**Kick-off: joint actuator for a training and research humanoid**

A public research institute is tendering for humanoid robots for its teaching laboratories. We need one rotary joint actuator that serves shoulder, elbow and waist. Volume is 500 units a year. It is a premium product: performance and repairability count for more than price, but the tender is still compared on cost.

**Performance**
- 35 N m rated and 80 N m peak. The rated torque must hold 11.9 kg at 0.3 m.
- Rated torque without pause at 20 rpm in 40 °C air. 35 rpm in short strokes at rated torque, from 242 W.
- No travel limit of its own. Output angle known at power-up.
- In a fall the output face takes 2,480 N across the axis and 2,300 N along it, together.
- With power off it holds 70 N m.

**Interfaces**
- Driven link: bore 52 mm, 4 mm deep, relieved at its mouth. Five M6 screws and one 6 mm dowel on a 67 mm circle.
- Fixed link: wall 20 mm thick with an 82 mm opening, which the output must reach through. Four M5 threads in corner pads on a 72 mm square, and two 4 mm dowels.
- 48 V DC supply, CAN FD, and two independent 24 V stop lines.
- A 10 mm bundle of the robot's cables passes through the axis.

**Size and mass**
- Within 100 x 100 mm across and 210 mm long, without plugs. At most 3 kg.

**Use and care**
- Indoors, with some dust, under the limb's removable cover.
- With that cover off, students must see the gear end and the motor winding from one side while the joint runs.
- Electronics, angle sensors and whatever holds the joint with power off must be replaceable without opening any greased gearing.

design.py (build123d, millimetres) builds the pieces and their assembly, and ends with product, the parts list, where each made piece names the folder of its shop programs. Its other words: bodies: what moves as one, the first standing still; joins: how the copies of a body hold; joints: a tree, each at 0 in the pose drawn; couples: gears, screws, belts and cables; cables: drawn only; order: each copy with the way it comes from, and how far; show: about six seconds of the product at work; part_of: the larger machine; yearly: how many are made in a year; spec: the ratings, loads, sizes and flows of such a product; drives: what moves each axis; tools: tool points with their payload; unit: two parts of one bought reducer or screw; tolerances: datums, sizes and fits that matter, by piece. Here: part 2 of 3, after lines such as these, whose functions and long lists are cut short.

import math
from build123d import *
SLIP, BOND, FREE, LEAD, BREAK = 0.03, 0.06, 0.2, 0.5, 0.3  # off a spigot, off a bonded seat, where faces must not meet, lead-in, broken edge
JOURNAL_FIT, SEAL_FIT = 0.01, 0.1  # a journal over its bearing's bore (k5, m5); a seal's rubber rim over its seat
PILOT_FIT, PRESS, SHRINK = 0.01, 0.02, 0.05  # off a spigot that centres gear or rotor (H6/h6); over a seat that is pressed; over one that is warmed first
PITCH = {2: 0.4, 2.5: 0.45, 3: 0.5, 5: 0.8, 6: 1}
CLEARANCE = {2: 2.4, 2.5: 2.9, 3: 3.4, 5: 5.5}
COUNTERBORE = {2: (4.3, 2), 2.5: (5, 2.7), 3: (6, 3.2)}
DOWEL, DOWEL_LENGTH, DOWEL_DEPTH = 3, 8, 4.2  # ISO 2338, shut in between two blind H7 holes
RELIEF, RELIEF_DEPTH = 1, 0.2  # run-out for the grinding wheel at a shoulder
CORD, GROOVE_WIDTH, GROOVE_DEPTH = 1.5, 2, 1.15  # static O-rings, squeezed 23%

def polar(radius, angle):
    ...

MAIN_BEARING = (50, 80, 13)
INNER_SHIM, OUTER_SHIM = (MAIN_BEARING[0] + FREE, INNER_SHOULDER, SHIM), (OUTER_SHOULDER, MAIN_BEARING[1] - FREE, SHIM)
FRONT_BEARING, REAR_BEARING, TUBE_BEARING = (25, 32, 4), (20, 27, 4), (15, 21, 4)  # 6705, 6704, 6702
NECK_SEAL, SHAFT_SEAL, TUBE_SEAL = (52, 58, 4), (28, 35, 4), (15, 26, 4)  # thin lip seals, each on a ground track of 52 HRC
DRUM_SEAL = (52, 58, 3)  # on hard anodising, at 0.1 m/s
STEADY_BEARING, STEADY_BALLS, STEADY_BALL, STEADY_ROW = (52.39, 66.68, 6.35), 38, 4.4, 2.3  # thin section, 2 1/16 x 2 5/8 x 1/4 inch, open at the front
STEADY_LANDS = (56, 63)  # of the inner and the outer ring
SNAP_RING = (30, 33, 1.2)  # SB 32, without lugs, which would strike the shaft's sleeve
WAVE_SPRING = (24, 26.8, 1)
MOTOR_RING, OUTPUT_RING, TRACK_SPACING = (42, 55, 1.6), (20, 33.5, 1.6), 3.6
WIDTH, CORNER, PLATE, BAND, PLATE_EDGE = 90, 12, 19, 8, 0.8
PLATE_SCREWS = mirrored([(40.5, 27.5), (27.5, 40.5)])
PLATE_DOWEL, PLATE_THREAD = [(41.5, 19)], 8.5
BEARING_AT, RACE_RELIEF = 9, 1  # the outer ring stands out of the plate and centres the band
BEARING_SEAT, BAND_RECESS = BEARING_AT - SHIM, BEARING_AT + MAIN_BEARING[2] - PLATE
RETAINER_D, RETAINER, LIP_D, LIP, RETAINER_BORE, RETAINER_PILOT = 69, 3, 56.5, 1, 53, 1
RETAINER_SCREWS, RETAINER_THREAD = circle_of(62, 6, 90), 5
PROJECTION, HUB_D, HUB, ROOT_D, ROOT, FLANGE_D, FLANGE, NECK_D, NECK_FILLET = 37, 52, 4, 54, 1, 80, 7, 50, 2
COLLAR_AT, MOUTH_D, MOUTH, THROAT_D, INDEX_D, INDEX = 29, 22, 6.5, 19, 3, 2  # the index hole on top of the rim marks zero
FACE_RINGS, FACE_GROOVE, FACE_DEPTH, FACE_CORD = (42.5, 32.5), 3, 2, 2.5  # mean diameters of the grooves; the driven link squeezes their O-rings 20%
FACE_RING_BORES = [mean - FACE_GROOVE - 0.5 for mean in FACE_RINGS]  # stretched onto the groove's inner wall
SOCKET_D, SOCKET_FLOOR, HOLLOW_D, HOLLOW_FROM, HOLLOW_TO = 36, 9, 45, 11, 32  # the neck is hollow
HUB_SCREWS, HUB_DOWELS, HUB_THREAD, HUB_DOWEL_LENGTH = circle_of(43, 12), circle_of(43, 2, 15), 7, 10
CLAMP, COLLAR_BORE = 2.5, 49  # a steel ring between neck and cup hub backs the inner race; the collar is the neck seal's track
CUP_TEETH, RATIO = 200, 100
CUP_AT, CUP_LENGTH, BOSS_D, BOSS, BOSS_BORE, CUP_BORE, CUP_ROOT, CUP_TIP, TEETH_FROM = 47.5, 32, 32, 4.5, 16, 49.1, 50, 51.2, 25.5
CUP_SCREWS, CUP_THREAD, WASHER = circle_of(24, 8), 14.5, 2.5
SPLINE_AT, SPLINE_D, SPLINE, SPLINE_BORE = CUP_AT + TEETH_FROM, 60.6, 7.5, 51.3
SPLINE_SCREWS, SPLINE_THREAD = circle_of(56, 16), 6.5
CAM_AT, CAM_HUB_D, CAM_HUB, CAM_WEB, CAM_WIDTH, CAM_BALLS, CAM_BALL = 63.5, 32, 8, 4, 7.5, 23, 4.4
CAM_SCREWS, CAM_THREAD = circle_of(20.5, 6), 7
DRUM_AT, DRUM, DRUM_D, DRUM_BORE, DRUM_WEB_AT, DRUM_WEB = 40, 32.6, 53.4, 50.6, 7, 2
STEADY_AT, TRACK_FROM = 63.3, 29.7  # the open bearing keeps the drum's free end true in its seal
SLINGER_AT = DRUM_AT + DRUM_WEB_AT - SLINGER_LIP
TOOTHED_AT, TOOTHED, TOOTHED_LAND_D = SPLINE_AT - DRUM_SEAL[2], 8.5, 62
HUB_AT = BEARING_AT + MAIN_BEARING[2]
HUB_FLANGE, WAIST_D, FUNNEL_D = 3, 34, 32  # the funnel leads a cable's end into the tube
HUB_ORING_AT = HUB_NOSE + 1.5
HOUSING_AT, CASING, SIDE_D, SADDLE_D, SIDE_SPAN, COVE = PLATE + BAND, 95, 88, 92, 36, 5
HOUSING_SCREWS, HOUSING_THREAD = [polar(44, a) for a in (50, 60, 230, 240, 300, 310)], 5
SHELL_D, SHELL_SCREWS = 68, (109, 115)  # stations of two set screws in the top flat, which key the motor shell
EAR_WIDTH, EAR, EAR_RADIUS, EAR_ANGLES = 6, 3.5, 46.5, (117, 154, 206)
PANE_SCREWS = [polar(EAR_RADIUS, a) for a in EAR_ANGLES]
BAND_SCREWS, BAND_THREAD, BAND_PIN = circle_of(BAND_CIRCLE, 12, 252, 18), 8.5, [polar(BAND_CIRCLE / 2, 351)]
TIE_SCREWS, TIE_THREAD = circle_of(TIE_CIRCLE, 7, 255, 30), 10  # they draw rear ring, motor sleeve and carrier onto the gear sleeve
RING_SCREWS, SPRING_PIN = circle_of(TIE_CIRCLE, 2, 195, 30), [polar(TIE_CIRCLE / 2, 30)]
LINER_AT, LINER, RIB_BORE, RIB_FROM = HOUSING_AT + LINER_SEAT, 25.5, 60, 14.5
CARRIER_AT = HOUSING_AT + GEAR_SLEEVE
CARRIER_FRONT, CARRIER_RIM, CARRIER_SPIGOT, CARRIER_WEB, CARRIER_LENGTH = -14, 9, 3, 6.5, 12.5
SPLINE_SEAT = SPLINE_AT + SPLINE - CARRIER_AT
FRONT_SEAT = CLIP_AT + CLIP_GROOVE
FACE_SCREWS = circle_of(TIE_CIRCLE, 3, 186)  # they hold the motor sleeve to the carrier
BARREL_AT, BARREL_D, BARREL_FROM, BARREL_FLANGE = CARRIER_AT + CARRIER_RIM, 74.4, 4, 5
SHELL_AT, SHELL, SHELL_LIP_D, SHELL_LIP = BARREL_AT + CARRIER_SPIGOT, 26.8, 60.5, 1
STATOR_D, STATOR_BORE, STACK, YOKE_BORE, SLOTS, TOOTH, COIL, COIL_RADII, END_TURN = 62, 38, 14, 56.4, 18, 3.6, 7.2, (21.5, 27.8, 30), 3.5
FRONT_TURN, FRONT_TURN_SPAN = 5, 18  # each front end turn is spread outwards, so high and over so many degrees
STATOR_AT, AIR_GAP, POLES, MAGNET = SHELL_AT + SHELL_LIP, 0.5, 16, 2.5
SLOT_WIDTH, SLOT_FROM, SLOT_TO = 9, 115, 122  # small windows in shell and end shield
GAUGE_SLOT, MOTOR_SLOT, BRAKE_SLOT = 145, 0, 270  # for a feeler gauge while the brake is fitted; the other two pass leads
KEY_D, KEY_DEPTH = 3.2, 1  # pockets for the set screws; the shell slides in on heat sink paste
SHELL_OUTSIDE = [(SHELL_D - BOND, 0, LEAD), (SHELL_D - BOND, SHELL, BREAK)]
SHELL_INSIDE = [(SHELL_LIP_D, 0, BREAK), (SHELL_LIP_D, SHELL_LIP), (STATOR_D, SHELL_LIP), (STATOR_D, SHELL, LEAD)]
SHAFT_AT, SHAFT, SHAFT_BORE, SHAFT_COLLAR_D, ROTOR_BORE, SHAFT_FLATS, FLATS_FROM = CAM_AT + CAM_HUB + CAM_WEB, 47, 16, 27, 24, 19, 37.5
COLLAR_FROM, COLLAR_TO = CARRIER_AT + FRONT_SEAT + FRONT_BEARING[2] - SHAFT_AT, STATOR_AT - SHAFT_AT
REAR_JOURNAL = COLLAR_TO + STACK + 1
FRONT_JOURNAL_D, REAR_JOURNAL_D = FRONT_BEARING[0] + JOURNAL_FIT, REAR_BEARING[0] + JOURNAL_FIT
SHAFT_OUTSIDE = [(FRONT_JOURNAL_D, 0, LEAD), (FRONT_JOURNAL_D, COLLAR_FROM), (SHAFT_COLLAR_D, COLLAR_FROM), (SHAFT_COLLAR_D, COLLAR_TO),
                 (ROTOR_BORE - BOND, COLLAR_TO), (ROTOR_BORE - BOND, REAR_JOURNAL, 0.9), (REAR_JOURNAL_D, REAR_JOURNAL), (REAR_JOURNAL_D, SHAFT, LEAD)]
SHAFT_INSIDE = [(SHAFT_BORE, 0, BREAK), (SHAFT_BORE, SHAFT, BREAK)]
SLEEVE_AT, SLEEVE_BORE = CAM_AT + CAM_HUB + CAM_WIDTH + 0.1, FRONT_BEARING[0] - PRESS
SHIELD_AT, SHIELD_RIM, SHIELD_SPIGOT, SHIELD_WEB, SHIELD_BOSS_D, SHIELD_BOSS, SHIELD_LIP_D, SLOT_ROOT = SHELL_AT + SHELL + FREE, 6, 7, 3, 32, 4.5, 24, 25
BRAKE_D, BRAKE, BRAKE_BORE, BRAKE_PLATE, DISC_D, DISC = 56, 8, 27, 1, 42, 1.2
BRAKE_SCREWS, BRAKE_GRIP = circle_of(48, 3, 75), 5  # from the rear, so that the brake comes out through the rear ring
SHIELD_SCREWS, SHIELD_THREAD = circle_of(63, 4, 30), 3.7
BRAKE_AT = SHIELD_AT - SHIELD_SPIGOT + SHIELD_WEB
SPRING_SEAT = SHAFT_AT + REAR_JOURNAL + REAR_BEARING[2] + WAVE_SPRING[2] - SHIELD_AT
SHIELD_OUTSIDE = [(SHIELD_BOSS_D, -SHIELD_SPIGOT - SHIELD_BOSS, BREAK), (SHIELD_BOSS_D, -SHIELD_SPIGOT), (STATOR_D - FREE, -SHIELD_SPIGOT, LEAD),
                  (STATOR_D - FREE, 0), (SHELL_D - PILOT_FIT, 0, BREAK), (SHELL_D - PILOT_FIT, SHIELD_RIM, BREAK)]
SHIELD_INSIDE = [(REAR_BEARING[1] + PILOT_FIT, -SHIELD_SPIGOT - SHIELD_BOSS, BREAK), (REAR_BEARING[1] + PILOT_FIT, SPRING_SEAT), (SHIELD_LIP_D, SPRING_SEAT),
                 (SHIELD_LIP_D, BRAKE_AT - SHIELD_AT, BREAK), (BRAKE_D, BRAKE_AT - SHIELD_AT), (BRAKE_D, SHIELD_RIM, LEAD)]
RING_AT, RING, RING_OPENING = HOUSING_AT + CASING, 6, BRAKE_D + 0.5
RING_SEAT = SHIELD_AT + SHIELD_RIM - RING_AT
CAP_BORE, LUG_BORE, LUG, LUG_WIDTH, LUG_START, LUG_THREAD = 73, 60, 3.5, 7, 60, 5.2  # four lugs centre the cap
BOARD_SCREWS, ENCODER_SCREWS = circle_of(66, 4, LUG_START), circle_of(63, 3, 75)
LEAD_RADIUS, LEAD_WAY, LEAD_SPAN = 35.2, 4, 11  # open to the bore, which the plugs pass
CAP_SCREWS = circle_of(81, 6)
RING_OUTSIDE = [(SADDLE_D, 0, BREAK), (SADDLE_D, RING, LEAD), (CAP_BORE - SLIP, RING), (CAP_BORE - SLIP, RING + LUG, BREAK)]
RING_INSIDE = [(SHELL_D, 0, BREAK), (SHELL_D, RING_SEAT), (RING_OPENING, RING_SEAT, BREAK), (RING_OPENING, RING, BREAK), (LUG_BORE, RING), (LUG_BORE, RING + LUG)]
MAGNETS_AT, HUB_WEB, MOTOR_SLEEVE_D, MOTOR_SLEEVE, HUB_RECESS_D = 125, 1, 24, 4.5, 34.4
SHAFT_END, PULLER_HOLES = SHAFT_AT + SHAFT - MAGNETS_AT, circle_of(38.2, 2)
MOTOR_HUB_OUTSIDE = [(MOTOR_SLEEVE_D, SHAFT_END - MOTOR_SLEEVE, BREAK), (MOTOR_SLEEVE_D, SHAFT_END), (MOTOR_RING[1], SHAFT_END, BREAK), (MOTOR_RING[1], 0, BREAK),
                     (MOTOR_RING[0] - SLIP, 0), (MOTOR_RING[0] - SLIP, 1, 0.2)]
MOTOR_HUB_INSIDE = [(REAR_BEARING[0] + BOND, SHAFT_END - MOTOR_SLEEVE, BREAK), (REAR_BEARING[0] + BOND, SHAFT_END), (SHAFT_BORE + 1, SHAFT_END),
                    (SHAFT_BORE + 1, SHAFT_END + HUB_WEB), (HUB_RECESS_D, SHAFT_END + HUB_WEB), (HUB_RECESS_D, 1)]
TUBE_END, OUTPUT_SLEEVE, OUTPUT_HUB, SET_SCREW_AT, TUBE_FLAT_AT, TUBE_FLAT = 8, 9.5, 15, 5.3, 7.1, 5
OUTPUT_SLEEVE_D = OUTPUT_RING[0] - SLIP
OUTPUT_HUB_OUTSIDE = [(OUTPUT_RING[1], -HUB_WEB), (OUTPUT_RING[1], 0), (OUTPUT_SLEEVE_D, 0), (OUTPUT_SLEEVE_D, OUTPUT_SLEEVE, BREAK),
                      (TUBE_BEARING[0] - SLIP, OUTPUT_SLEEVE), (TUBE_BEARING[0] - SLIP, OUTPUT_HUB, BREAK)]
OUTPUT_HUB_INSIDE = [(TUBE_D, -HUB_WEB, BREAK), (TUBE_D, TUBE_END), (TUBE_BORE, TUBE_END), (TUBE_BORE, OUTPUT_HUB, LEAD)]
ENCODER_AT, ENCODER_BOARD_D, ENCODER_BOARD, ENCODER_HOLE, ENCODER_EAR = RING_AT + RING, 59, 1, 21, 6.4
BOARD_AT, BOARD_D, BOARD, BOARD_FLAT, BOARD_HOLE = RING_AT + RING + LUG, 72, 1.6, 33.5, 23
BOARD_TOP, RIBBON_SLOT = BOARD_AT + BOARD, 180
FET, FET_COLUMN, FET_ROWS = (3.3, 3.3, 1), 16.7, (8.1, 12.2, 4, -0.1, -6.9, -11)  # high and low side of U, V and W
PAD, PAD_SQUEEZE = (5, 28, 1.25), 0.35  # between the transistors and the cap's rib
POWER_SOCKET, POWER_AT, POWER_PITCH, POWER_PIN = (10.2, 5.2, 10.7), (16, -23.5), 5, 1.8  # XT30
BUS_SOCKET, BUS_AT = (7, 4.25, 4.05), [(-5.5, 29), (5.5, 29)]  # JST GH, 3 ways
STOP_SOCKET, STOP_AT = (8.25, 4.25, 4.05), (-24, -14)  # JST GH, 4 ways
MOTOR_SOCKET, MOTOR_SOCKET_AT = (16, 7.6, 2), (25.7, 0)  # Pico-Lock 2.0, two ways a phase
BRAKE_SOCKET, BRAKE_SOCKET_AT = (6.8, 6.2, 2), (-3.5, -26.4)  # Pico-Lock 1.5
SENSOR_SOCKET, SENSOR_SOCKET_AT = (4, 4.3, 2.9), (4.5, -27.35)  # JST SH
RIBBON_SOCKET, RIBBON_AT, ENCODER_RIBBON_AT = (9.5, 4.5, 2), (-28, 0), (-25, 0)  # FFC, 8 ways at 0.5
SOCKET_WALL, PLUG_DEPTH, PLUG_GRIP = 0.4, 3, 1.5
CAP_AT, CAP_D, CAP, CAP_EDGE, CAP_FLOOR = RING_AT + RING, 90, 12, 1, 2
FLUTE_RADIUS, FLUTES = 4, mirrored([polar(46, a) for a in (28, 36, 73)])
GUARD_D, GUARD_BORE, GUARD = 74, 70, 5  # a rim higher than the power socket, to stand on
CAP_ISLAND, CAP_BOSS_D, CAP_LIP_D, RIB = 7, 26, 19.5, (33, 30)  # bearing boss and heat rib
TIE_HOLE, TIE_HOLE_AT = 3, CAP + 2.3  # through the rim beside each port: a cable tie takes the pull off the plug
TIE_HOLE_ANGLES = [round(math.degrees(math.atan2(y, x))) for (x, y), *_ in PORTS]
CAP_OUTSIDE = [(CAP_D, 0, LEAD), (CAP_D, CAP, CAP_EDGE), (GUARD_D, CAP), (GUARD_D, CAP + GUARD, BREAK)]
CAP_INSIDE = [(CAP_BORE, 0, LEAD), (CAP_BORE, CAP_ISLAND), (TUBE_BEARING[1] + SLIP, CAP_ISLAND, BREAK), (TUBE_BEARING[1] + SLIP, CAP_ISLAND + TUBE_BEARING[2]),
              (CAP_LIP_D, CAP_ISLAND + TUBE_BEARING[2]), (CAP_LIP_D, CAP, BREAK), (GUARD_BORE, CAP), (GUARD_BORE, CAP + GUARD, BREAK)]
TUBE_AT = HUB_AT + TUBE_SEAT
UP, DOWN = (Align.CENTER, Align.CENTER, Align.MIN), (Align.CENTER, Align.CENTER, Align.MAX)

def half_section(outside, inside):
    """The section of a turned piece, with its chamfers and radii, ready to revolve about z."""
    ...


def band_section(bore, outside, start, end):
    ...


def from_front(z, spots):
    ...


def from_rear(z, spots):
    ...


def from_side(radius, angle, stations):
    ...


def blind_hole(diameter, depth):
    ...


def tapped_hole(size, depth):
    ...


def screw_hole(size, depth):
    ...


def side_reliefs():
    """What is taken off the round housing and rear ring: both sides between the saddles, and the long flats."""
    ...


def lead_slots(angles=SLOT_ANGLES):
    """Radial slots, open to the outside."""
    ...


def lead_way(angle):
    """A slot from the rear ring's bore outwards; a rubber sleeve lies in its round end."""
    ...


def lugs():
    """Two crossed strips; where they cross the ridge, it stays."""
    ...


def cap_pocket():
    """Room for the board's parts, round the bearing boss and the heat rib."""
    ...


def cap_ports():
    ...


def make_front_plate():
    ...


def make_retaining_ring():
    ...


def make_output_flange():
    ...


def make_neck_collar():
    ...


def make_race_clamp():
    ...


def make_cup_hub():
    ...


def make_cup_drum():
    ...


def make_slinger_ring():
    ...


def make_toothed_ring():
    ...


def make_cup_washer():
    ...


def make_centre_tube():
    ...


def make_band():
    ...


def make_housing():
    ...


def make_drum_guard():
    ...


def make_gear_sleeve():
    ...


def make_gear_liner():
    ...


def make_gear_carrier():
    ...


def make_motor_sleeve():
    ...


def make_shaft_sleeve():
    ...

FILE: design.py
def make_rotor_shaft():
    with BuildPart() as shaft:
        revolve(half_section(SHAFT_OUTSIDE, SHAFT_INSIDE), Axis.Z)
        for journal, start in ((FRONT_JOURNAL_D, COLLAR_FROM - RELIEF), (REAR_JOURNAL_D, REAR_JOURNAL)):
            revolve(band_section(journal - 2 * RELIEF_DEPTH, journal + 1, start, start + RELIEF), Axis.Z, mode=Mode.SUBTRACT)
        with BuildSketch(Plane.XY.offset(FLATS_FROM)):  # two flats drive the brake disc
            with GridLocations(0, SHAFT_FLATS + 4, 1, 2):
                Rectangle(SHAFT_FLATS, 4)
        extrude(amount=SHAFT - FLATS_FROM, mode=Mode.SUBTRACT)
        with from_front(0, CAM_SCREWS):
            tapped_hole(2.5, CAM_THREAD)
    return shaft.part


def make_motor_shell():
    with BuildPart() as shell:
        revolve(half_section(SHELL_OUTSIDE, SHELL_INSIDE), Axis.Z)
        with BuildSketch(Plane.XY.offset(SLOT_FROM - SHELL_AT)):
            add(lead_slots())
        extrude(amount=SHELL, mode=Mode.SUBTRACT)
        with from_side(SHELL_D / 2, 90, [station - SHELL_AT for station in SHELL_SCREWS]):
            blind_hole(KEY_D, KEY_DEPTH)
    return shell.part


def make_end_shield():
    with BuildPart() as shield:
        revolve(half_section(SHIELD_OUTSIDE, SHIELD_INSIDE), Axis.Z)
        with BuildSketch(Plane.XY.offset(-SHIELD_SPIGOT)):
            add(lead_slots())
        extrude(amount=SLOT_TO - SHIELD_AT + SHIELD_SPIGOT, mode=Mode.SUBTRACT)
        extrude(lead_slots((MOTOR_SLOT, BRAKE_SLOT)), amount=SHIELD_RIM, mode=Mode.SUBTRACT)  # open to the rear, for the brake to go in with its leads on
        with from_front(-SHIELD_SPIGOT, BRAKE_SCREWS):
            blind_hole(2, SHIELD_WEB)
        with from_rear(SHIELD_RIM, SHIELD_SCREWS):
            tapped_hole(2, SHIELD_THREAD)
    return shield.part


def make_rear_ring():
    with BuildPart() as ring:
        revolve(half_section(RING_OUTSIDE, RING_INSIDE), Axis.Z)
        extrude(side_reliefs(), amount=RING, mode=Mode.SUBTRACT)
        with BuildSketch(Plane.XY.offset(RING)):
            Circle(SIDE_D / 2)
            add(lugs(), mode=Mode.SUBTRACT)
        extrude(amount=LUG, mode=Mode.SUBTRACT)
        for angle in (MOTOR_SLOT, BRAKE_SLOT):
            extrude(lead_way(angle), amount=RING, mode=Mode.SUBTRACT)
        with from_rear(RING, TIE_SCREWS + RING_SCREWS):
            screw_hole(3, RING)
        with from_front(0, SPRING_PIN):
            blind_hole(DOWEL, DOWEL_DEPTH)
        with from_rear(RING, SHIELD_SCREWS):
            screw_hole(2, RING - RING_SEAT)
        with from_rear(RING, CAP_SCREWS):
            blind_hole(3, RING)
        with from_rear(RING, ENCODER_SCREWS):
            blind_hole(2, RING - RING_SEAT)
        with from_rear(RING + LUG, BOARD_SCREWS):
            tapped_hole(2.5, LUG_THREAD)
    return ring.part


def make_motor_encoder_hub():
    with BuildPart() as hub:
        revolve(half_section(MOTOR_HUB_OUTSIDE, MOTOR_HUB_INSIDE), Axis.Z)
        with from_front(SHAFT_END, PULLER_HOLES):
            Hole(2 / 2)
    return hub.part


def make_output_encoder_hub():
    with BuildPart() as hub:
        revolve(half_section(OUTPUT_HUB_OUTSIDE, OUTPUT_HUB_INSIDE), Axis.Z)
        with from_side(OUTPUT_SLEEVE_D / 2, 90, [SET_SCREW_AT]):
            blind_hole(2.5, OUTPUT_SLEEVE_D / 2)
    return hub.part


def make_rear_cap():
    with BuildPart() as cap:
        revolve(half_section(CAP_OUTSIDE, CAP_INSIDE), Axis.Z)
        with BuildSketch(Plane.XY.offset(CAP_ISLAND)):
            add(cap_pocket())
        extrude(amount=CAP - CAP_FLOOR - CAP_ISLAND, mode=Mode.SUBTRACT)
        with from_rear(CAP, FLUTES):
            blind_hole(2 * FLUTE_RADIUS, CAP)
        extrude(cap_ports(), amount=CAP, mode=Mode.SUBTRACT)
        with from_rear(CAP, CAP_SCREWS):
            screw_hole(3, CAP)
        for angle in TIE_HOLE_ANGLES:
            with from_side(GUARD_D / 2, angle, [TIE_HOLE_AT]):
                blind_hole(TIE_HOLE, GUARD_D - GUARD_BORE)
    return cap.part


def encoder_board_outline():
    with BuildSketch() as outline:
        Circle(ENCODER_BOARD_D / 2)
        with Locations(*ENCODER_SCREWS):
            Circle(ENCODER_EAR / 2)
        fillet([v for v in outline.vertices() if abs(math.hypot(v.X, v.Y) - ENCODER_BOARD_D / 2) < 0.01 and min(math.dist((v.X, v.Y), s) for s in ENCODER_SCREWS) < ENCODER_EAR], 1)
        Circle(ENCODER_HOLE / 2, mode=Mode.SUBTRACT)
    return outline.sketch


def drive_board_outline():
    with BuildSketch() as outline:
        Circle(BOARD_D / 2)
        Circle(BOARD_HOLE / 2, mode=Mode.SUBTRACT)
        for angle in (MOTOR_SLOT, BRAKE_SLOT, RIBBON_SLOT):  # flats let the leads pass
            with Locations(Rot(0, 0, angle) * Pos(BOARD_FLAT, 0)):
                Rectangle(BOARD_D, BOARD_D, align=(Align.MIN, Align.CENTER), mode=Mode.SUBTRACT)
    return outline.sketch


def make_encoder_board():
    with BuildPart() as board:
        extrude(encoder_board_outline(), amount=ENCODER_BOARD)
        with from_rear(ENCODER_BOARD, ENCODER_SCREWS):
            blind_hole(2.2, ENCODER_BOARD)
    return board.part


def make_drive_board():
    with BuildPart() as board:
        extrude(drive_board_outline(), amount=BOARD)
        with from_rear(BOARD, BOARD_SCREWS):
            blind_hole(2.7, BOARD)
        with from_rear(BOARD, [POWER_AT]):
            with GridLocations(POWER_PITCH, 0, 2, 1):
                blind_hole(POWER_PIN, BOARD)
    return board.part


# ======== Bought pieces
def make_flexspline():
    with BuildPart() as cup:
        revolve(half_section([(BOSS_D - PILOT_FIT, 0, BREAK), (BOSS_D - PILOT_FIT, BOSS - 0.5), (CUP_ROOT, BOSS - 0.5, -1.2), (CUP_ROOT, CUP_LENGTH)],
                             [(BOSS_BORE, 0), (BOSS_BORE, BOSS), (CUP_BORE, BOSS, -0.8), (CUP_BORE, CUP_LENGTH)]), Axis.Z)
        with BuildSketch(Plane.XY.offset(TEETH_FROM)):
            Polygon(*[polar(d / 2, (k + part) * 360 / CUP_TEETH) for k in range(CUP_TEETH) for d, part in ((CUP_ROOT + 0.1, 0), (CUP_TIP, 0.5))], align=None)
            Circle((CUP_BORE + CUP_ROOT) / 4, mode=Mode.SUBTRACT)
        extrude(amount=CUP_LENGTH - TEETH_FROM - LEAD)
        with from_rear(BOSS, CUP_SCREWS):
            blind_hole(CLEARANCE[5], BOSS)
    return cup.part


def make_circular_spline():
    with BuildPart() as spline:
        revolve(half_section([(SPLINE_D - PILOT_FIT, 0, BREAK), (SPLINE_D - PILOT_FIT, SPLINE, BREAK)], [(SPLINE_BORE, 0, BREAK), (SPLINE_BORE, SPLINE)]), Axis.Z)
        with from_rear(SPLINE, SPLINE_SCREWS):
            blind_hole(2.5, SPLINE_THREAD)
    return spline.part


def make_wave_generator():
    """Cam, balls and the flexible outer race; the ellipse of 0.25 a side is left round"""
    race, end = CUP_BORE - SLIP - 2.4, CAM_HUB + CAM_WIDTH
    with BuildPart() as cam:
        revolve(half_section([(CAM_HUB_D, 0, LEAD), (CAM_HUB_D, CAM_HUB), (race - 2 * CAM_BALL + 1.2, CAM_HUB), (race - 2 * CAM_BALL + 1.2, end)],
                             [(TUBE_SEAL[1], 0, BREAK), (TUBE_SEAL[1], TUBE_SEAL[2]), (TUBE_SEAL[1] - 0.7, TUBE_SEAL[2]), (TUBE_SEAL[1] - 0.7, CAM_HUB), (SHAFT_BORE, CAM_HUB),
                              (SHAFT_BORE, CAM_HUB + CAM_WEB), (FRONT_JOURNAL_D + PILOT_FIT, CAM_HUB + CAM_WEB), (FRONT_JOURNAL_D + PILOT_FIT, end, BREAK)]), Axis.Z)
        with Locations((0, 0, CAM_HUB + CAM_WIDTH / 2)):
            with PolarLocations((race - CAM_BALL + 0.6) / 2, CAM_BALLS):
                Sphere(CAM_BALL / 2, rotation=(0, 90, 0))
        revolve(half_section([(CUP_BORE - SLIP, CAM_HUB, BREAK), (CUP_BORE - SLIP, end)], [(race, CAM_HUB), (race, end)]), Axis.Z)
        with from_front(CAM_HUB, CAM_SCREWS):
            blind_hole(CLEARANCE[2.5], CAM_WEB)
    return cam.part


def make_stator():
    with BuildPart() as core:
        with BuildSketch():
            Circle((STATOR_D - BOND) / 2)
            Circle(YOKE_BORE / 2, mode=Mode.SUBTRACT)
            with PolarLocations((STATOR_BORE + YOKE_BORE) / 4, SLOTS):
                Rectangle((YOKE_BORE - STATOR_BORE) / 2 + 1, TOOTH)
            with PolarLocations(STATOR_BORE / 2, SLOTS):
                Rectangle(2.4, TOOTH + 1.6)
            Circle(STATOR_BORE / 2, mode=Mode.SUBTRACT)
        extrude(amount=STACK)
        chamfer(core.edges().filter_by(GeomType.CIRCLE).group_by(SortBy.RADIUS)[-1], BREAK)
    return core.part


def make_winding():
    """One coil a tooth, and the ring at the rear that connects them and holds the thermistor."""
    with BuildPart() as coil:
        with BuildSketch(Plane.YZ.offset(COIL_RADII[0])):
            with Locations((0, STACK / 2)):
                RectangleRounded(COIL, STACK + 2 * END_TURN, 2.5)
                Rectangle(TOOTH, STACK, mode=Mode.SUBTRACT)
        extrude(amount=COIL_RADII[1] - COIL_RADII[0])
        with BuildSketch(Plane.XZ.rotated((0, 0, -FRONT_TURN_SPAN / 2)), mode=Mode.PRIVATE) as section:
            with Locations((COIL_RADII[2], -FREE)):
                RectangleRounded(COIL_RADII[2] - COIL_RADII[0] - 2, FRONT_TURN - FREE, 1.5, align=(Align.MAX, Align.MAX))
        turn = revolve(section.sketch, Axis.Z, FRONT_TURN_SPAN, mode=Mode.PRIVATE)
        ends = turn.faces().filter_by(GeomType.PLANE).filter_by(Axis.Z, reverse=True)
        add(turn.solid().fillet(1.2, ends.edges()))
    with BuildPart() as winding:
        revolve(band_section(2 * COIL_RADII[1] - 4, STATOR_D - 1.5, STACK + END_TURN - 1, STACK + END_TURN + 0.5), Axis.Z)
        with PolarLocations(0, SLOTS):
            add(coil.part)
    return winding.part


def make_rotor():
    with BuildPart() as rotor:
        with BuildSketch():
            Circle(STATOR_BORE / 2 - AIR_GAP)
            with PolarLocations(STATOR_BORE / 2 - AIR_GAP, POLES):
                Rectangle(2 * MAGNET, 1, mode=Mode.SUBTRACT)
            Circle(ROTOR_BORE / 2, mode=Mode.SUBTRACT)
        extrude(amount=STACK)
        chamfer(rotor.edges().filter_by(GeomType.CIRCLE).group_by(SortBy.RADIUS)[0], BREAK)
    return rotor.part


def make_brake():
    """Pressure plate, three posts, armature and the magnet body with its coil and springs."""
    with BuildPart() as brake:
        revolve(half_section([(BRAKE_D - SLIP, 0, BREAK), (BRAKE_D - SLIP, BRAKE_PLATE)], [(BRAKE_BORE, 0), (BRAKE_BORE, BRAKE_PLATE)]), Axis.Z)
        with from_rear(0, BRAKE_SCREWS):
            Cylinder(2.6, BRAKE, align=UP)
        revolve(band_section(BRAKE_BORE, BRAKE_D - 1, BRAKE_PLATE + DISC, 2 * BRAKE_PLATE + DISC), Axis.Z)
        revolve(band_section(BRAKE_BORE, BRAKE_D - SLIP, 2 * BRAKE_PLATE + DISC + 0.2, BRAKE), Axis.Z)
        with from_rear(BRAKE, BRAKE_SCREWS):
            blind_hole(CLEARANCE[2], BRAKE)
            blind_hole(COUNTERBORE[2][0], BRAKE - BRAKE_GRIP)
    return brake.part


def make_brake_disc():
    with BuildPart() as disc:
        revolve(band_section(0, DISC_D, BRAKE_PLATE + 0.02, BRAKE_PLATE + DISC - 0.02), Axis.Z)
        revolve(band_section(0, BRAKE_BORE - 2, 0.4, 3.4), Axis.Z)
        with BuildSketch():
            Circle((REAR_BEARING[0] + BOND) / 2)
            Rectangle(DISC_D, SHAFT_FLATS + BOND, mode=Mode.INTERSECT)
        extrude(amount=BRAKE, mode=Mode.SUBTRACT)
    return disc.part


def rolling_track(size, rollers, play):
    """The room that a bearing's rollers (square) or balls (round) sweep."""
    bore, outside, width = size
    with BuildSketch(Plane.XZ) as track:
        with Locations(((bore + outside) / 4, width / 2)):
            RegularPolygon((outside - bore) * 0.18 + play, 4) if rollers else Circle((outside - bore) * 0.14 + play)
    return track.sketch


def make_inner_ring(size, rollers=False):
    bore, outside, width = size
    land = bore + (outside - bore) * (0.44 if rollers else 0.32)
    with BuildPart() as ring:
        revolve(half_section([(land, 0), (land, width)], [(bore, 0, BREAK), (bore, width, BREAK)]), Axis.Z)
        revolve(rolling_track(size, rollers, 0.02), Axis.Z, mode=Mode.SUBTRACT)
    return ring.part


def make_outer_ring(size, rollers=False):
    bore, outside, width = size
    land = outside - (outside - bore) * (0.44 if rollers else 0.32)
    with BuildPart() as ring:
        revolve(half_section([(outside, 0, BREAK), (outside, width, BREAK)], [(land, 0), (land, width)]), Axis.Z)
        revolve(rolling_track(size, rollers, 0), Axis.Z)
    return ring.part


def steady_track():
    """The room that the steady bearing's balls sweep."""
    with BuildSketch(Plane.XZ) as track:
        with Locations(((STEADY_BEARING[0] + STEADY_BEARING[1]) / 4, STEADY_ROW)):
            Circle(STEADY_BALL / 2 + PILOT_FIT)
    return track.sketch

def make_steady_ring(seat, land):
    """The inner or the outer ring, between the diameters of its seat and its land."""
    sides = [[(d, 0, BREAK), (d, STEADY_BEARING[2], BREAK)] for d in sorted((seat, land), reverse=True)]
    with BuildPart() as ring:
        revolve(half_section(*sides), Axis.Z)
        revolve(steady_track(), Axis.Z, mode=Mode.SUBTRACT)
    return ring.part


def make_steady_balls():
    """The balls on the back of their crown cage."""
    pitch = (STEADY_BEARING[0] + STEADY_BEARING[1]) / 2
    with BuildPart() as balls:
        revolve(band_section(pitch - 1.2, pitch + 1.2, STEADY_ROW + 1.6, STEADY_BEARING[2] - LEAD), Axis.Z)
        with Locations((0, 0, STEADY_ROW)):
            with PolarLocations(pitch / 2, STEADY_BALLS):
                Sphere(STEADY_BALL / 2)
    return balls.part


def make_lip_seal(size):
    """Its back is at z = 0; the lip is drawn free, 0.1 a side inside the shaft."""
    bore, outside, width = size
    with BuildPart() as seal:
        revolve(half_section([(outside + SEAL_FIT, 0, BREAK), (outside + SEAL_FIT, width, BREAK)],
                             [(bore + 1, 0), (bore + 1, 1), (bore - 0.2, width - 1.2), (bore + 0.8, width - 0.4), (bore + 2, width - 0.4), (bore + 2.6, 1.2),
                              (outside - 2, 1.2), (outside - 2, width)]), Axis.Z)
    return seal.part


def make_flat_ring(size):
    with BuildPart() as ring:
        revolve(band_section(size[0], size[1], 0, size[2]), Axis.Z)
        chamfer(ring.edges().filter_by(GeomType.CIRCLE), 0.2)
    return ring.part


def make_shim(size):
    with BuildPart() as shim:
        revolve(band_section(size[0], size[1], 0, size[2]), Axis.Z)
    return shim.part


def make_snap_ring():
    with BuildPart() as clip:
        revolve(band_section(SNAP_RING[0], SNAP_RING[1], 0, SNAP_RING[2]), Axis.Z, 335)
    return clip.part


def make_wave_spring():
    """Drawn 0.1 higher than its room, into the bearing that it presses."""
    bore, outside, high = WAVE_SPRING
    wave = [(outside * k / 8, z) for k, z in zip(range(-4, 5), (-0.1, 0.1, 0.4, 0.65, 0.75, 0.65, 0.4, 0.1, -0.1))]
    with BuildPart() as spring:
        with BuildSketch(Plane.XZ):
            with BuildLine():
                Spline(*wave)
                Spline(*[(x, z + high - 0.75) for x, z in wave])
                for x, z in (wave[0], wave[-1]):
                    Line((x, z), (x, z + high - 0.75))
            make_face()
        extrude(amount=outside, both=True)
        revolve(band_section(bore, outside - 0.02, -high, 2 * high), Axis.Z, mode=Mode.INTERSECT)
    return spring.part


def make_o_ring(bore, cord=CORD):
    with BuildPart() as ring:
        Torus((bore + cord) / 2, cord / 2)
    return ring.part


def make_screw(size, length, head="cap"):
    """ISO 4762 cap screw, ISO 7045 pan head or ISO 4026 set screw."""
    across, high, key = {("cap", 2): (3.8, 2, 1.5), ("cap", 2.5): (4.5, 2.5, 2), ("cap", 3): (5.5, 3, 2.5), ("cap", 5): (8.5, 5, 4),
                         ("pan", 2): (4, 1.6, 0), ("pan", 2.5): (5, 2.1, 0), ("set", 2.5): (2.5, 0, 1.3), ("set", 3): (3, 0, 1.5)}[head, size]
    top = {"cap": [(size, 0), (across, 0), (across, high, size / 12)], "pan": [(size, 0), (across, 0), (across, high, -high / 2)],
           "set": [(size, 0)]}[head]
    with BuildPart() as screw:
        revolve(half_section([(size, -length, size * 0.12), *top], [(0, -length), (0, high)]), Axis.Z)
        with BuildSketch(Plane.XY.offset(high)):
            if key:
                RegularPolygon(key / 2, 6, major_radius=False)
            else:
                for angle in (0, 90):
                    Rectangle(size, size / 5, rotation=angle)
        extrude(amount=-size * 0.45, mode=Mode.SUBTRACT)
    return screw.part


def make_dowel(length):
    with BuildPart() as dowel:
        Cylinder(DOWEL / 2, length, align=UP)
        chamfer(dowel.edges().filter_by(GeomType.CIRCLE), BREAK)
    return dowel.part


def make_spring_pin():
    """Drawn a little over its hole, as it presses."""
    with BuildPart() as pin:
        revolve(half_section([(DOWEL + 0.05, 0, BREAK), (DOWEL + 0.05, DOWEL_LENGTH, BREAK)], [(DOWEL - 1.2, 0), (DOWEL - 1.2, DOWEL_LENGTH)]), Axis.Z, 340)
    return pin.part


def make_lead_bush():
    with BuildPart() as bush:
        with BuildSketch():
            with Locations((LEAD_RADIUS, 0)):
                SlotOverall(LEAD_SPAN, LEAD_WAY, rotation=90)
                SlotOverall(LEAD_SPAN - 1, LEAD_WAY - 1, rotation=90, mode=Mode.SUBTRACT)
        extrude(amount=RING - RING_SEAT)
    return bush.part


def make_block(size):
    with BuildPart() as block:
        Box(*size, align=UP)
    return block.part


def make_top_socket(size, ways, pitch, pin):
    """A shrouded header that is plugged from above; two bevelled corners key it."""
    with BuildPart() as socket:
        Box(*size, align=UP)
        with BuildSketch(Plane.XY.offset(1.5)) as mouth:
            Rectangle(size[0] - 2 * SOCKET_WALL, size[1] - 2 * SOCKET_WALL)
            chamfer(mouth.vertices().group_by(Axis.X)[0], 0.9)
        extrude(amount=size[2], mode=Mode.SUBTRACT)
        with GridLocations(pitch, 0, ways, 1):
            Cylinder(pin / 2, size[2] - 1, align=UP)
    return socket.part


def plug_section(size, tight=0):
    """The keyed mouth of a side socket, on the face toward +y."""
    across, deep, high = size
    with BuildSketch(Plane.XZ.offset(-deep / 2)) as mouth:
        with Locations((0, high / 2)):
            Rectangle(across - 2 * SOCKET_WALL + tight, high - 2 * SOCKET_WALL + tight)
        chamfer(mouth.vertices().group_by(Axis.Y)[-1], BREAK)
    return mouth.sketch


def make_side_socket(size):
    with BuildPart() as socket:
        Box(*size, align=UP)
        extrude(plug_section(size), amount=PLUG_DEPTH, dir=(0, -1, 0), mode=Mode.SUBTRACT)
    return socket.part


def make_plug(size):
    with BuildPart() as plug:
        extrude(plug_section(size, SLIP), amount=PLUG_DEPTH, dir=(0, -1, 0))
        with Locations((0, (size[1] + PLUG_GRIP) / 2, size[2] / 2)):
            Box(size[0], PLUG_GRIP, size[2] - 0.2)
    return plug.part


# ======== Places
AXIS_HEIGHT = WIDTH / 2
AXIS = Plane((0, 0, AXIS_HEIGHT), x_dir=(0, 1, 0), z_dir=(1, 0, 0)).location


def at(station, spot=(0, 0), turn=0):
    """On or beside the axis, so far behind the plate's face."""
    return AXIS * Pos(*spot, station) * Rot(0, 0, turn)


def reversed_at(station, spot=(0, 0)):
    return at(station, spot) * Rot(180, 0, 0)


if __name__ == "__main__":
    m2x5, m2x8, m2x10, m2x12 = (make_screw(2, length) for length in (5, 8, 10, 12))
    m2_5x8, m2_5x10, m5x20 = make_screw(2.5, 8), make_screw(2.5, 10), make_screw(5, 20)
    m3x8, m3x12, m3x14, m3x25, m3x55 = (make_screw(3, length) for length in (8, 12, 14, 25, 55))
    m3_set, m2_pan, m2_5_pan = make_screw(3, 12, "set"), make_screw(2, 4, "pan"), make_screw(2.5, 6, "pan")
    dowel, hub_dowel = make_dowel(DOWEL_LENGTH), make_dowel(HUB_DOWEL_LENGTH)
    fet, bus_socket, ribbon_socket = make_block(FET), make_top_socket(BUS_SOCKET, 3, 1.25, 0.4), make_side_socket(RIBBON_SOCKET)
    outer_face_ring, inner_face_ring = (make_o_ring(bore, FACE_CORD) for bore in FACE_RING_BORES)
    sleeve, spring_pin, sunk = make_lead_bush(), make_spring_pin(), COUNTERBORE[3][1]
    assembly = Compound(children=[
        at(HOUSING_AT) * make_housing(),  # Housing-1
        at(0) * make_front_plate(),  # Front plate-1
        at(PLATE) * make_band(),  # Band-1
        at(0) * make_retaining_ring(),  # Retaining ring-1
        at(HOUSING_AT) * make_gear_sleeve(),  # Gear sleeve-1
        at(LINER_AT) * make_gear_liner(),  # Gear liner-1
        at(HOUSING_AT) * make_drum_guard(),  # Drum guard-1
        at(CARRIER_AT) * make_gear_carrier(),  # Gear carrier-1
        at(TOOTHED_AT) * make_toothed_ring(),  # Toothed ring-1
        at(BARREL_AT) * make_motor_sleeve(),  # Motor sleeve-1
        at(SHELL_AT) * make_motor_shell(),  # Motor shell-1
        at(SHIELD_AT) * make_end_shield(),  # End shield-1
        at(RING_AT) * make_rear_ring(),  # Rear ring-1
        at(CAP_AT) * make_rear_cap(),  # Rear cap-1
        at(-PROJECTION) * make_output_flange(),  # Output flange-1
        at(FACE_DEPTH - FACE_CORD / 2 - PROJECTION) * outer_face_ring,  # Outer face ring-1
        at(FACE_DEPTH - FACE_CORD / 2 - PROJECTION) * inner_face_ring,  # Inner face ring-1
        at(COLLAR_AT - PROJECTION) * make_neck_collar(),  # Neck collar-1
        at(BEARING_SEAT - CLAMP) * make_race_clamp(),  # Race clamp-1
        at(HUB_AT) * make_cup_hub(),  # Cup hub-1
        at(DRUM_AT) * make_cup_drum(),  # Cup drum-1
        at(SLINGER_AT) * make_slinger_ring(),  # Slinger ring-1
        at(CUP_AT + BOSS) * make_cup_washer(),  # Cup washer-1
        at(TUBE_AT) * make_centre_tube(),  # Centre tube-1
        at(CUP_AT) * make_flexspline(),  # Flexspline-1
        at(SPLINE_AT) * make_circular_spline(),  # Circular spline-1
        at(CAM_AT) * make_wave_generator(),  # Wave generator-1
        at(SHAFT_AT) * make_rotor_shaft(),  # Rotor shaft-1
        at(SLEEVE_AT) * make_shaft_sleeve(),  # Shaft sleeve-1
        at(STATOR_AT) * make_stator(),  # Stator-1
        at(STATOR_AT) * make_winding(),  # Stator winding-1
        at(STATOR_AT) * make_rotor(),  # Rotor-1
        at(BRAKE_AT) * make_brake(),  # Brake-1
        at(BRAKE_AT) * make_brake_disc(),  # Brake disc-1
        at(BEARING_AT) * make_outer_ring(MAIN_BEARING, rollers=True),  # Main bearing outer ring-1
        at(BEARING_AT) * make_inner_ring(MAIN_BEARING, rollers=True),  # Main bearing inner ring-1
        at(BEARING_SEAT) * make_shim(OUTER_SHIM),  # Outer shim-1
        at(BEARING_SEAT) * make_shim(INNER_SHIM),  # Inner shim-1
        at(STEADY_AT) * make_steady_ring(STEADY_BEARING[1], STEADY_LANDS[1]),  # Steady bearing outer ring-1
        at(STEADY_AT) * make_steady_ring(STEADY_BEARING[0], STEADY_LANDS[0]),  # Steady bearing inner ring-1
        at(STEADY_AT) * make_steady_balls(),  # Steady bearing balls-1
        at(CARRIER_AT + FRONT_SEAT) * make_outer_ring(FRONT_BEARING),  # Front bearing outer ring-1
        at(CARRIER_AT + FRONT_SEAT) * make_inner_ring(FRONT_BEARING),  # Front bearing inner ring-1
        at(SHAFT_AT + REAR_JOURNAL) * make_outer_ring(REAR_BEARING),  # Rear bearing outer ring-1
        at(SHAFT_AT + REAR_JOURNAL) * make_inner_ring(REAR_BEARING),  # Rear bearing inner ring-1
        at(CAP_AT + CAP_ISLAND) * make_outer_ring(TUBE_BEARING),  # Tube bearing outer ring-1
        at(CAP_AT + CAP_ISLAND) * make_inner_ring(TUBE_BEARING),  # Tube bearing inner ring-1
        at(CARRIER_AT + FRONT_SEAT - SNAP_RING[2]) * make_snap_ring(),  # Circlip-1
        at(SHIELD_AT + SPRING_SEAT - WAVE_SPRING[2]) * make_wave_spring(),  # Wave spring-1
        at(RETAINER_PILOT) * make_lip_seal(NECK_SEAL),  # Neck seal-1
        at(TOOTHED_AT) * make_lip_seal(DRUM_SEAL),  # Drum seal-1
        reversed_at(CARRIER_AT + SPLINE_SEAT + SHAFT_SEAL[2]) * make_lip_seal(SHAFT_SEAL),  # Shaft seal-1
        reversed_at(CAM_AT + TUBE_SEAL[2]) * make_lip_seal(TUBE_SEAL),  # Tube seal-1
        at(HUB_AT + HUB_ORING_AT + GROOVE_WIDTH / 2) * make_o_ring(SOCKET_D - 2.5),  # Hub O-ring-1
        at(MAGNETS_AT) * make_motor_encoder_hub(),  # Motor encoder hub-1
        at(MAGNETS_AT) * make_flat_ring(MOTOR_RING),  # Motor encoder ring-1
        at(MAGNETS_AT) * make_output_encoder_hub(),  # Output encoder hub-1
        at(MAGNETS_AT) * make_flat_ring(OUTPUT_RING),  # Output encoder ring-1
        at(MAGNETS_AT + SET_SCREW_AT, (0, TUBE_FLAT_AT + 3)) * Rot(-90, 0, 0) * make_screw(2.5, 3, "set"),  # Set screw-1
        at(ENCODER_AT) * make_encoder_board(),  # Encoder board-1
        at(BOARD_AT) * make_drive_board(),  # Drive board-1
        *[at(BOARD_TOP, (FET_COLUMN, y)) * fet for y in FET_ROWS],  # Bridge transistor
        at(BOARD_TOP + FET[2] - PAD_SQUEEZE, (FET_COLUMN, 0.6)) * make_block(PAD),  # Thermal pad-1
        at(BOARD_TOP, POWER_AT) * make_top_socket(POWER_SOCKET, 2, POWER_PITCH, 2),  # Power socket-1
        *[at(BOARD_TOP, spot) * bus_socket for spot in BUS_AT],  # Bus socket
        at(BOARD_TOP, STOP_AT) * make_top_socket(STOP_SOCKET, 4, 1.25, 0.4),  # Stop socket-1
        at(BOARD_TOP, MOTOR_SOCKET_AT, MOTOR_SLOT - 90) * make_side_socket(MOTOR_SOCKET),  # Motor socket-1
        at(BOARD_TOP, MOTOR_SOCKET_AT, MOTOR_SLOT - 90) * make_plug(MOTOR_SOCKET),  # Motor plug-1
        at(BOARD_TOP, BRAKE_SOCKET_AT, BRAKE_SLOT - 90) * make_side_socket(BRAKE_SOCKET),  # Brake socket-1
        at(BOARD_TOP, BRAKE_SOCKET_AT, BRAKE_SLOT - 90) * make_plug(BRAKE_SOCKET),  # Brake plug-1
        at(BOARD_TOP, SENSOR_SOCKET_AT, BRAKE_SLOT - 90) * make_side_socket(SENSOR_SOCKET),  # Thermistor socket-1
        at(BOARD_TOP, SENSOR_SOCKET_AT, BRAKE_SLOT - 90) * make_plug(SENSOR_SOCKET),  # Thermistor plug-1
        at(BOARD_TOP, RIBBON_AT, RIBBON_SLOT - 90) * ribbon_socket,  # Ribbon socket-1
        at(ENCODER_AT + ENCODER_BOARD, ENCODER_RIBBON_AT, RIBBON_SLOT - 90) * ribbon_socket,  # Ribbon socket-2
        *[reversed_at(COUNTERBORE[2][1] - RETAINER, spot) * m2x5 for spot in RETAINER_SCREWS],  # Retainer screw
        *[at(PLATE + BAND - sunk, spot) * m3x12 for spot in PLATE_SCREWS],  # Plate screw
        *[reversed_at(PLATE + BAND_RECESS + COUNTERBORE[2.5][1], spot) * m2_5x10 for spot in BAND_SCREWS],  # Band screw
        *[reversed_at(PLATE + COUNTERBORE[2][1], spot) * m2x10 for spot in HOUSING_SCREWS],  # Housing screw
        *[at(HOUSING_AT + EAR, spot) * m2x8 for spot in PANE_SCREWS],  # Guard screw
        *[at(HUB_AT + HUB_FLANGE, spot) * m3x25 for spot in HUB_SCREWS],  # Hub screw
        *[at(CUP_AT + BOSS + WASHER, spot) * m5x20 for spot in CUP_SCREWS],  # Cup screw
        *[at(CARRIER_AT + CARRIER_WEB - COUNTERBORE[2.5][1], spot) * m2_5x8 for spot in SPLINE_SCREWS],  # Spline screw
        *[reversed_at(CAM_AT + CAM_HUB, spot) * m2_5x10 for spot in CAM_SCREWS],  # Cam screw
        *[at(RING_AT + RING - sunk, spot) * m3x55 for spot in TIE_SCREWS],  # Tie screw
        *[at(RING_AT + RING - sunk, spot) * m3x8 for spot in RING_SCREWS],  # Ring screw
        *[reversed_at(CARRIER_AT + COUNTERBORE[2][1], spot) * m2x12 for spot in FACE_SCREWS],  # Face screw
        *[at(station, (0, WIDTH / 2)) * Rot(-90, 0, 0) * m3_set for station in SHELL_SCREWS],  # Shell screw
        *[at(BRAKE_AT + BRAKE_GRIP, spot) * m2x8 for spot in BRAKE_SCREWS],  # Brake screw
        *[at(RING_AT + RING - COUNTERBORE[2][1], spot) * m2x5 for spot in SHIELD_SCREWS],  # Shield screw
        *[at(ENCODER_AT + ENCODER_BOARD, spot) * m2_pan for spot in ENCODER_SCREWS],  # Encoder screw
        *[at(BOARD_TOP, spot) * m2_5_pan for spot in BOARD_SCREWS],  # Board screw
        *[at(CAP_AT + CAP - sunk, spot) * m3x14 for spot in CAP_SCREWS],  # Cap screw
        at(PLATE - DOWEL_LENGTH / 2, PLATE_DOWEL[0]) * dowel,  # Dowel-1
        *[at(BEARING_SEAT - (CLAMP + HUB_DOWEL_LENGTH) / 2, spot) * hub_dowel for spot in HUB_DOWELS],  # Hub dowel
        *[at(joint - DOWEL_LENGTH / 2, spots[0]) * spring_pin for joint, spots in ((HOUSING_AT, BAND_PIN), (CARRIER_AT, SPRING_PIN), (RING_AT, SPRING_PIN))],  # Spring pin
        *[at(RING_AT + RING_SEAT, turn=angle) * sleeve for angle in (MOTOR_SLOT, BRAKE_SLOT)],  # Lead bush
    ])


# ======== The product
FRONT, REAR = [-1, 0, 0], [1, 0, 0]
GEAR, MOTOR = "strain wave gear set, size 20 cup with slim tapped ring, 100:1, 40 N m rated, 82 N m peak", "frameless servo motor 62 x 14, 48 V, 0.6 N m rated, 1.5 N m peak, with thermistor"
BRAKE_UNIT = "spring-applied brake 56 x 8, 48 V 7 W, 0.9 N m"
STEADY = "thin-section ball bearing of size B545, 52.39 x 66.68 x 6.35, stainless, greased"
BRIGHT, BLACK = "aluminium", "black anodised"


def copies(name, count):
    return [f"{name}-{k + 1}" for k in range(count)]


def made(name, material, finish):
    return {name: {"folder": name.lower().replace(" ", "_"), "material": material, "finish": finish}}


def bought(name, what, finish, material, grams, **more):
    return {name: {"bought": what, "finish": finish, "material": material, "grams": grams, **more}}


def bearing(name, what, grams):
    return bought(f"{name} outer ring", what, "steel", "bearing steel 100Cr6", 0.6 * grams) | bought(f"{name} inner ring", what, "steel", "bearing steel 100Cr6", 0.4 * grams)


def rings(name):
    return [f"{name} outer ring-1", f"{name} inner ring-1"]


def put(what, way, travel):
    return {"put": [what] if isinstance(what, str) else what, "from": way, "travel": travel}


def jig_bored(d, z):
    return [{"at": [x, y, z], "d": d, "size": "H7", "position": 0.015} for x, y in HUB_DOWELS]


def pilot(d, z, size):
    return {"at": [d / 2, 0, z], "size": size}


def waypoint(station, angle, radius, side, heading):
    """A point of a lead in the slot at that angle, so far to the side; heading 0 runs rearwards, 90 outwards."""
    place = at(station, turn=angle)
    way = (place * Pos(*polar(1, heading)[1:], 0, polar(1, heading)[0])).position - place.position
    return ["frame", [round(v, 2) for v in (place * Pos(radius, side, 0)).position], [round(v, 3) for v in way]]


def lead(d, colour, angle, side, way, socket, mouth, pin):
    """From the motor's or the brake's slot along the wall, through the rear ring and round the board's edge into its plug."""
    level, turn, radius = BOARD_TOP + socket[2] / 2, LEAD_RADIUS - mouth - PLUG_GRIP, LEAD_RADIUS
    return {"d": d, "finish": f"{colour} plastic", "through": [
        *[waypoint(station, angle, r, side, heading) for station, r, heading in way], waypoint(RING_AT + 2, angle, radius, side, 0),
        waypoint(level - turn, angle, radius - 0.2, pin, 0), waypoint(level, angle, mouth + PLUG_GRIP, pin, -90)]}


def ribbon_core(side):
    """From the encoder board's socket round the drive board's edge into the socket above."""
    low, high = ENCODER_AT + ENCODER_BOARD + RIBBON_SOCKET[2] / 2, BOARD_TOP + RIBBON_SOCKET[2] / 2
    way = [(low, -ENCODER_RIBBON_AT[0] - 0.7, 90), (low, BOARD_FLAT - 0.5, 90), ((low + high) / 2, BOARD_FLAT + 1.5, 0), (high, BOARD_FLAT - 0.5, -90), (high, -RIBBON_AT[0] - 0.7, -90)]
    return {"d": 0.4, "finish": "white plastic", "through": [waypoint(station, RIBBON_SLOT, r, side, heading) for station, r, heading in way]}


FROM_WINDING = [(STATOR_AT + STACK + END_TURN + 0.5, 29.2, 0), (SLOT_FROM - 1.5, 29.2, 0), (SLOT_FROM + 2.5, 32.2, 70), (SLOT_TO - 0.5, LEAD_RADIUS, 0)]
FROM_BRAKE = [(BRAKE_AT + 4.5, BRAKE_D / 2, 90), (BRAKE_AT + 4.5, LEAD_RADIUS - 3.3, 90), (SLOT_TO - 0.2, LEAD_RADIUS, 0)]
PLUG_MOUTH = MOTOR_SOCKET_AT[0] + MOTOR_SOCKET[1] / 2

product = {
    "name": "Humanoid joint actuator, 35 N m",
    "yearly": 500,
    "part_of": "humanoid robot",
    "pieces": {
        **made("Housing", "aluminium 7075-T6", BLACK), **made("Band", "aluminium 7075-T6", BLACK), **made("Rear ring", "aluminium 7075-T6", BLACK),
        **made("Front plate", "aluminium 7075-T6", BRIGHT), **made("Retaining ring", "aluminium 6061-T6", BRIGHT), **made("Rear cap", "aluminium 6061-T6", BRIGHT),
        **made("Gear carrier", "aluminium 7075-T6", BRIGHT), **made("Motor shell", "aluminium 6061-T6", BRIGHT), **made("End shield", "aluminium 6061-T6", BRIGHT),
        **made("Gear sleeve", "aluminium 7075-T6", BRIGHT), **made("Gear liner", "aluminium 6061-T6", BRIGHT), **made("Motor sleeve", "aluminium 7075-T6", BRIGHT),
        **made("Cup drum", "aluminium 7075-T6", "#5c6168 anodised"), **made("Slinger ring", "aluminium 6061-T6", BRIGHT), **made("Toothed ring", "aluminium 7075-T6", BRIGHT),
        **made("Output flange", "aluminium 7075-T6", BRIGHT), **made("Cup hub", "aluminium 7075-T6", BRIGHT),
        **made("Cup washer", "alloy steel 42CrMo4", "blackened steel"), **made("Race clamp", "alloy steel 42CrMo4", "blackened steel"),
        **made("Neck collar", "stainless steel 420", "stainless steel"), **made("Shaft sleeve", "stainless steel 420", "stainless steel"),
        **made("Centre tube", "stainless steel 420", "stainless steel"), **made("Rotor shaft", "stainless steel 303", "stainless steel"),
        **made("Motor encoder hub", "aluminium 6061-T6", BRIGHT), **made("Output encoder hub", "aluminium 6061-T6", BRIGHT),
        **made("Drum guard", "polycarbonate", "clear plastic"),
        **made("Drive board", "FR4", "green plastic"), **made("Encoder board", "FR4", "green plastic"),
        **bought("Flexspline", GEAR, "steel", "alloy steel", 45), **bought("Wave generator", GEAR, "steel", "steel", 75),
        **bought("Circular spline", GEAR, "steel", "alloy steel", 45,
                 threads=[{"male": False, "d": 2.5, "pitch": PITCH[2.5], "from": [x, y, SPLINE], "to": [x, y, SPLINE - SPLINE_THREAD]} for x, y in SPLINE_SCREWS]),
        **bought("Stator", MOTOR, "steel", "electrical steel", 125), **bought("Stator winding", MOTOR, "copper", "copper", 60), **bought("Rotor", MOTOR, "nickel", "steel and NdFeB", 60),
        **bought("Brake", BRAKE_UNIT, "blackened steel", "steel", 95),
        **bought("Brake disc", BRAKE_UNIT, "dark grey plastic", "steel with friction lining", 10),
        **bearing("Main bearing", "crossed roller bearing CRBH5013 UU 50 x 80 x 13, sealed", 290), **bearing("Front bearing", "ball bearing 6705 C3 25 x 32 x 4", 7),
        **bearing("Rear bearing", "ball bearing 6704 C3 20 x 27 x 4", 6), **bearing("Tube bearing", "ball bearing 6702 15 x 21 x 4", 4),
        **bought("Steady bearing outer ring", STEADY, "stainless steel", "stainless steel 440C", 17),
        **bought("Steady bearing inner ring", STEADY, "blackened steel", "stainless steel 440C", 15),
        **bought("Steady bearing balls", STEADY, "steel", "stainless steel 440C", 14),
        **bought("Outer shim", "laminated shim ring 70 x 80 x 0.5, peels by 0.025", "steel", "stainless steel", 4.5),
        **bought("Inner shim", "laminated shim ring 50 x 56 x 0.5, peels by 0.025", "steel", "stainless steel", 1.9),
        **bought("Circlip", "snap ring for bores SB 32, 1.2 thick", "blackened steel", "spring steel", 1.3, flexible=True),
        **bought("Wave spring", "wave spring washer 24 x 26.8, 1.8 free, 25 N at 1.0", "steel", "spring steel", 0.3, flexible=True),
        **bought("Spring pin", "slotted spring pin ISO 8752 3 x 8", "blackened steel", "spring steel", 0.3),
        **bought("Lead bush", "rubber sleeve 8.5 x 0.5, 4 long, pressed oval", "black rubber", "rubber NBR", 0.1),
        **bought("Neck seal", "shaft seal 52 x 58 x 4 NBR", "black rubber", "rubber NBR", 4), **bought("Shaft seal", "shaft seal 28 x 35 x 4 NBR", "black rubber", "rubber NBR", 2),
        **bought("Tube seal", "shaft seal 15 x 26 x 4 NBR", "black rubber", "rubber NBR", 2), **bought("Drum seal", "shaft seal 52 x 58 x 3 NBR", "black rubber", "rubber NBR", 3),
        **{name: {"bought": f"ORING {size}", "material": "rubber NBR"} for name, size in {"Outer face ring": "39x2.5", "Inner face ring": "29x2.5", "Hub O-ring": "33.5x1.5"}.items()},
        **bought("Motor encoder ring", "nonius magnet ring 42 x 55 x 1.6 for iC-MU, 64/63 pole pairs, master track 52.15", "#3a2f2a plastic", "ferrite on steel", 8),
        **bought("Output encoder ring", "nonius magnet ring 20 x 33.5 x 1.6 for iC-MU150, 32/31 pole pairs, master track 30.56", "#3a2f2a plastic", "ferrite on steel", 5),
        **bought("Bridge transistor", "MOSFET CSD19537Q3, 100 V 50 A", "black plastic", "epoxy", 0.03),
        **bought("Thermal pad", "self-adhesive silicone gap pad 5 x 28 x 1.25, 5 W/mK", "#8fa6c4 plastic", "silicone", 0.4),
        **bought("Power socket", "XT30UPB-M power connector, 15 A", "yellow plastic", "PA6", 1.2),
        **bought("Bus socket", "JST BM03B-GHS header", "white plastic", "PA6", 0.2), **bought("Stop socket", "JST BM04B-GHS header", "white plastic", "PA6", 0.2),
        **bought("Motor socket", "Pico-Lock 2.0 header, 6 ways, 6.5 A a way, 4.5 A with all loaded alike", "black plastic", "PA6", 0.4),
        **bought("Motor plug", "Pico-Lock 2.0 plug, 6 ways", "black plastic", "PA6", 0.3),
        **bought("Brake socket", "Pico-Lock 1.5 header, 2 ways, 3.5 A", "black plastic", "PA6", 0.2), **bought("Brake plug", "Pico-Lock 1.5 plug, 2 ways", "black plastic", "PA6", 0.1),
        **bought("Thermistor socket", "JST SM02B-SRSS header", "white plastic", "PA6", 0.1), **bought("Thermistor plug", "JST SHR-02V plug", "white plastic", "PA6", 0.1),
        **bought("Ribbon socket", "FFC connector, 8 ways at 0.5", "white plastic", "PA6", 0.2),
        **{name: {"bought": "ISO4762 M2x5", "finish": "stainless steel"} for name in ("Retainer screw", "Shield screw")},
        "Guard screw": {"bought": "ISO4762 M2x8", "finish": "stainless steel"},
        "Shell screw": {"bought": "ISO4026 M3x12", "finish": "stainless steel"}, "Face screw": {"bought": "ISO4762 M2x12", "finish": "stainless steel"},
        **{name: {"bought": what} for name, what in {
            "Plate screw": "ISO4762 M3x12", "Band screw": "ISO4762 M2.5x10", "Hub screw": "ISO4762 M3x25", "Cup screw": "ISO4762 M5x20", "Spline screw": "ISO4762 M2.5x8",
            "Cam screw": "ISO4762 M2.5x10", "Tie screw": "ISO4762 M3x55", "Cap screw": "ISO4762 M3x14", "Brake screw": "ISO4762 M2x8", "Encoder screw": "ISO7045 M2x4",
            "Housing screw": "ISO4762 M2x10", "Ring screw": "ISO4762 M3x8", "Board screw": "ISO7045 M2.5x6", "Set screw": "ISO4026 M2.5x3", "Dowel": "ISO2338 3x8", "Hub dowel": "ISO2338 3x10"}.items()},
    },
    "bodies": {
        "frame": ["Band-1"],
        "output": ["Output flange-1", "Outer face ring-1", "Inner face ring-1", "Neck collar-1", "Race clamp-1", "Inner shim-1", "Main bearing inner ring-1", "Cup hub-1",
                   "Hub O-ring-1", *copies("Hub dowel", 2), *copies("Hub screw", 12), "Flexspline-1", "Cup washer-1", *copies("Cup screw", 8), "Centre tube-1",
                   "Cup drum-1", "Slinger ring-1", "Steady bearing inner ring-1", "Output encoder hub-1", "Output encoder ring-1", "Set screw-1", "Tube bearing inner ring-1"],
        "rotor": ["Rotor shaft-1", "Shaft sleeve-1", "Rotor-1", "Wave generator-1", *copies("Cam screw", 6), "Tube seal-1", "Front bearing inner ring-1", "Rear bearing inner ring-1",
                  "Brake disc-1", "Motor encoder hub-1", "Motor encoder ring-1"],
    },
    # Screws of gear, bearing, band and rear ring are class 12.9 (M2.5 at 1.1 N m, M3 at 2 N m, M5 at 9 N m); the cap's take 1 N m. All take thread locker, but for the guard's, which have a nylon patch: locker crazes polycarbonate.
    "joins": [
        *[[a + "-1", b + "-1", "press"] for a, b in (
            ("Cup drum", "Cup hub"), ("Slinger ring", "Cup drum"), ("Main bearing inner ring", "Cup hub"), ("Neck collar", "Output flange"),
            ("Front bearing inner ring", "Rotor shaft"), ("Rear bearing inner ring", "Rotor shaft"), ("Shaft sleeve", "Rotor shaft"),
            ("Neck seal", "Front plate"), ("Drum seal", "Toothed ring"), ("Shaft seal", "Gear carrier"), ("Tube seal", "Wave generator"),
            ("Outer face ring", "Output flange"), ("Inner face ring", "Output flange"))],
        ["Spring pin-1", "Gear sleeve-1", "press"], ["Spring pin-2", "Gear sleeve-1", "press"], ["Spring pin-3", "Rear ring-1", "press"],
        *[[f"{load} plug-1", f"{load} socket-1", "press"] for load in ("Motor", "Brake", "Thermistor")],
        ["Dowel-1", "Front plate-1", "press"], *[[pin, "Output flange-1", "press"] for pin in copies("Hub dowel", 2)],
        # Round seats take retaining compound, the motor encoder's hub a weak grade, which a puller in its two M2 holes frees.
        *[[a + "-1", b + "-1", "glue"] for a, b in (
            ("Stator", "Motor shell"), ("Rotor", "Rotor shaft"), ("Centre tube", "Cup hub"), ("Motor encoder hub", "Rotor shaft"),
            ("Gear liner", "Gear sleeve"), ("Toothed ring", "Circular spline"), ("Steady bearing inner ring", "Cup drum"),
            ("Motor encoder ring", "Motor encoder hub"), ("Output encoder ring", "Output encoder hub"), ("Thermal pad", "Rear cap"), ("Tube bearing outer ring", "Rear cap"))],
        *[[bush, "Rear ring-1", "glue"] for bush in copies("Lead bush", 2)],
        ["Circlip-1", "Gear carrier-1", "snap"],
        *[[part, "Drive board-1", "solder"] for part in (*copies("Bridge transistor", 6), *copies("Bus socket", 2), "Power socket-1", "Stop socket-1", "Motor socket-1",
                                                         "Brake socket-1", "Thermistor socket-1", "Ribbon socket-1")],
        ["Ribbon socket-2", "Encoder board-1", "solder"],
    ],
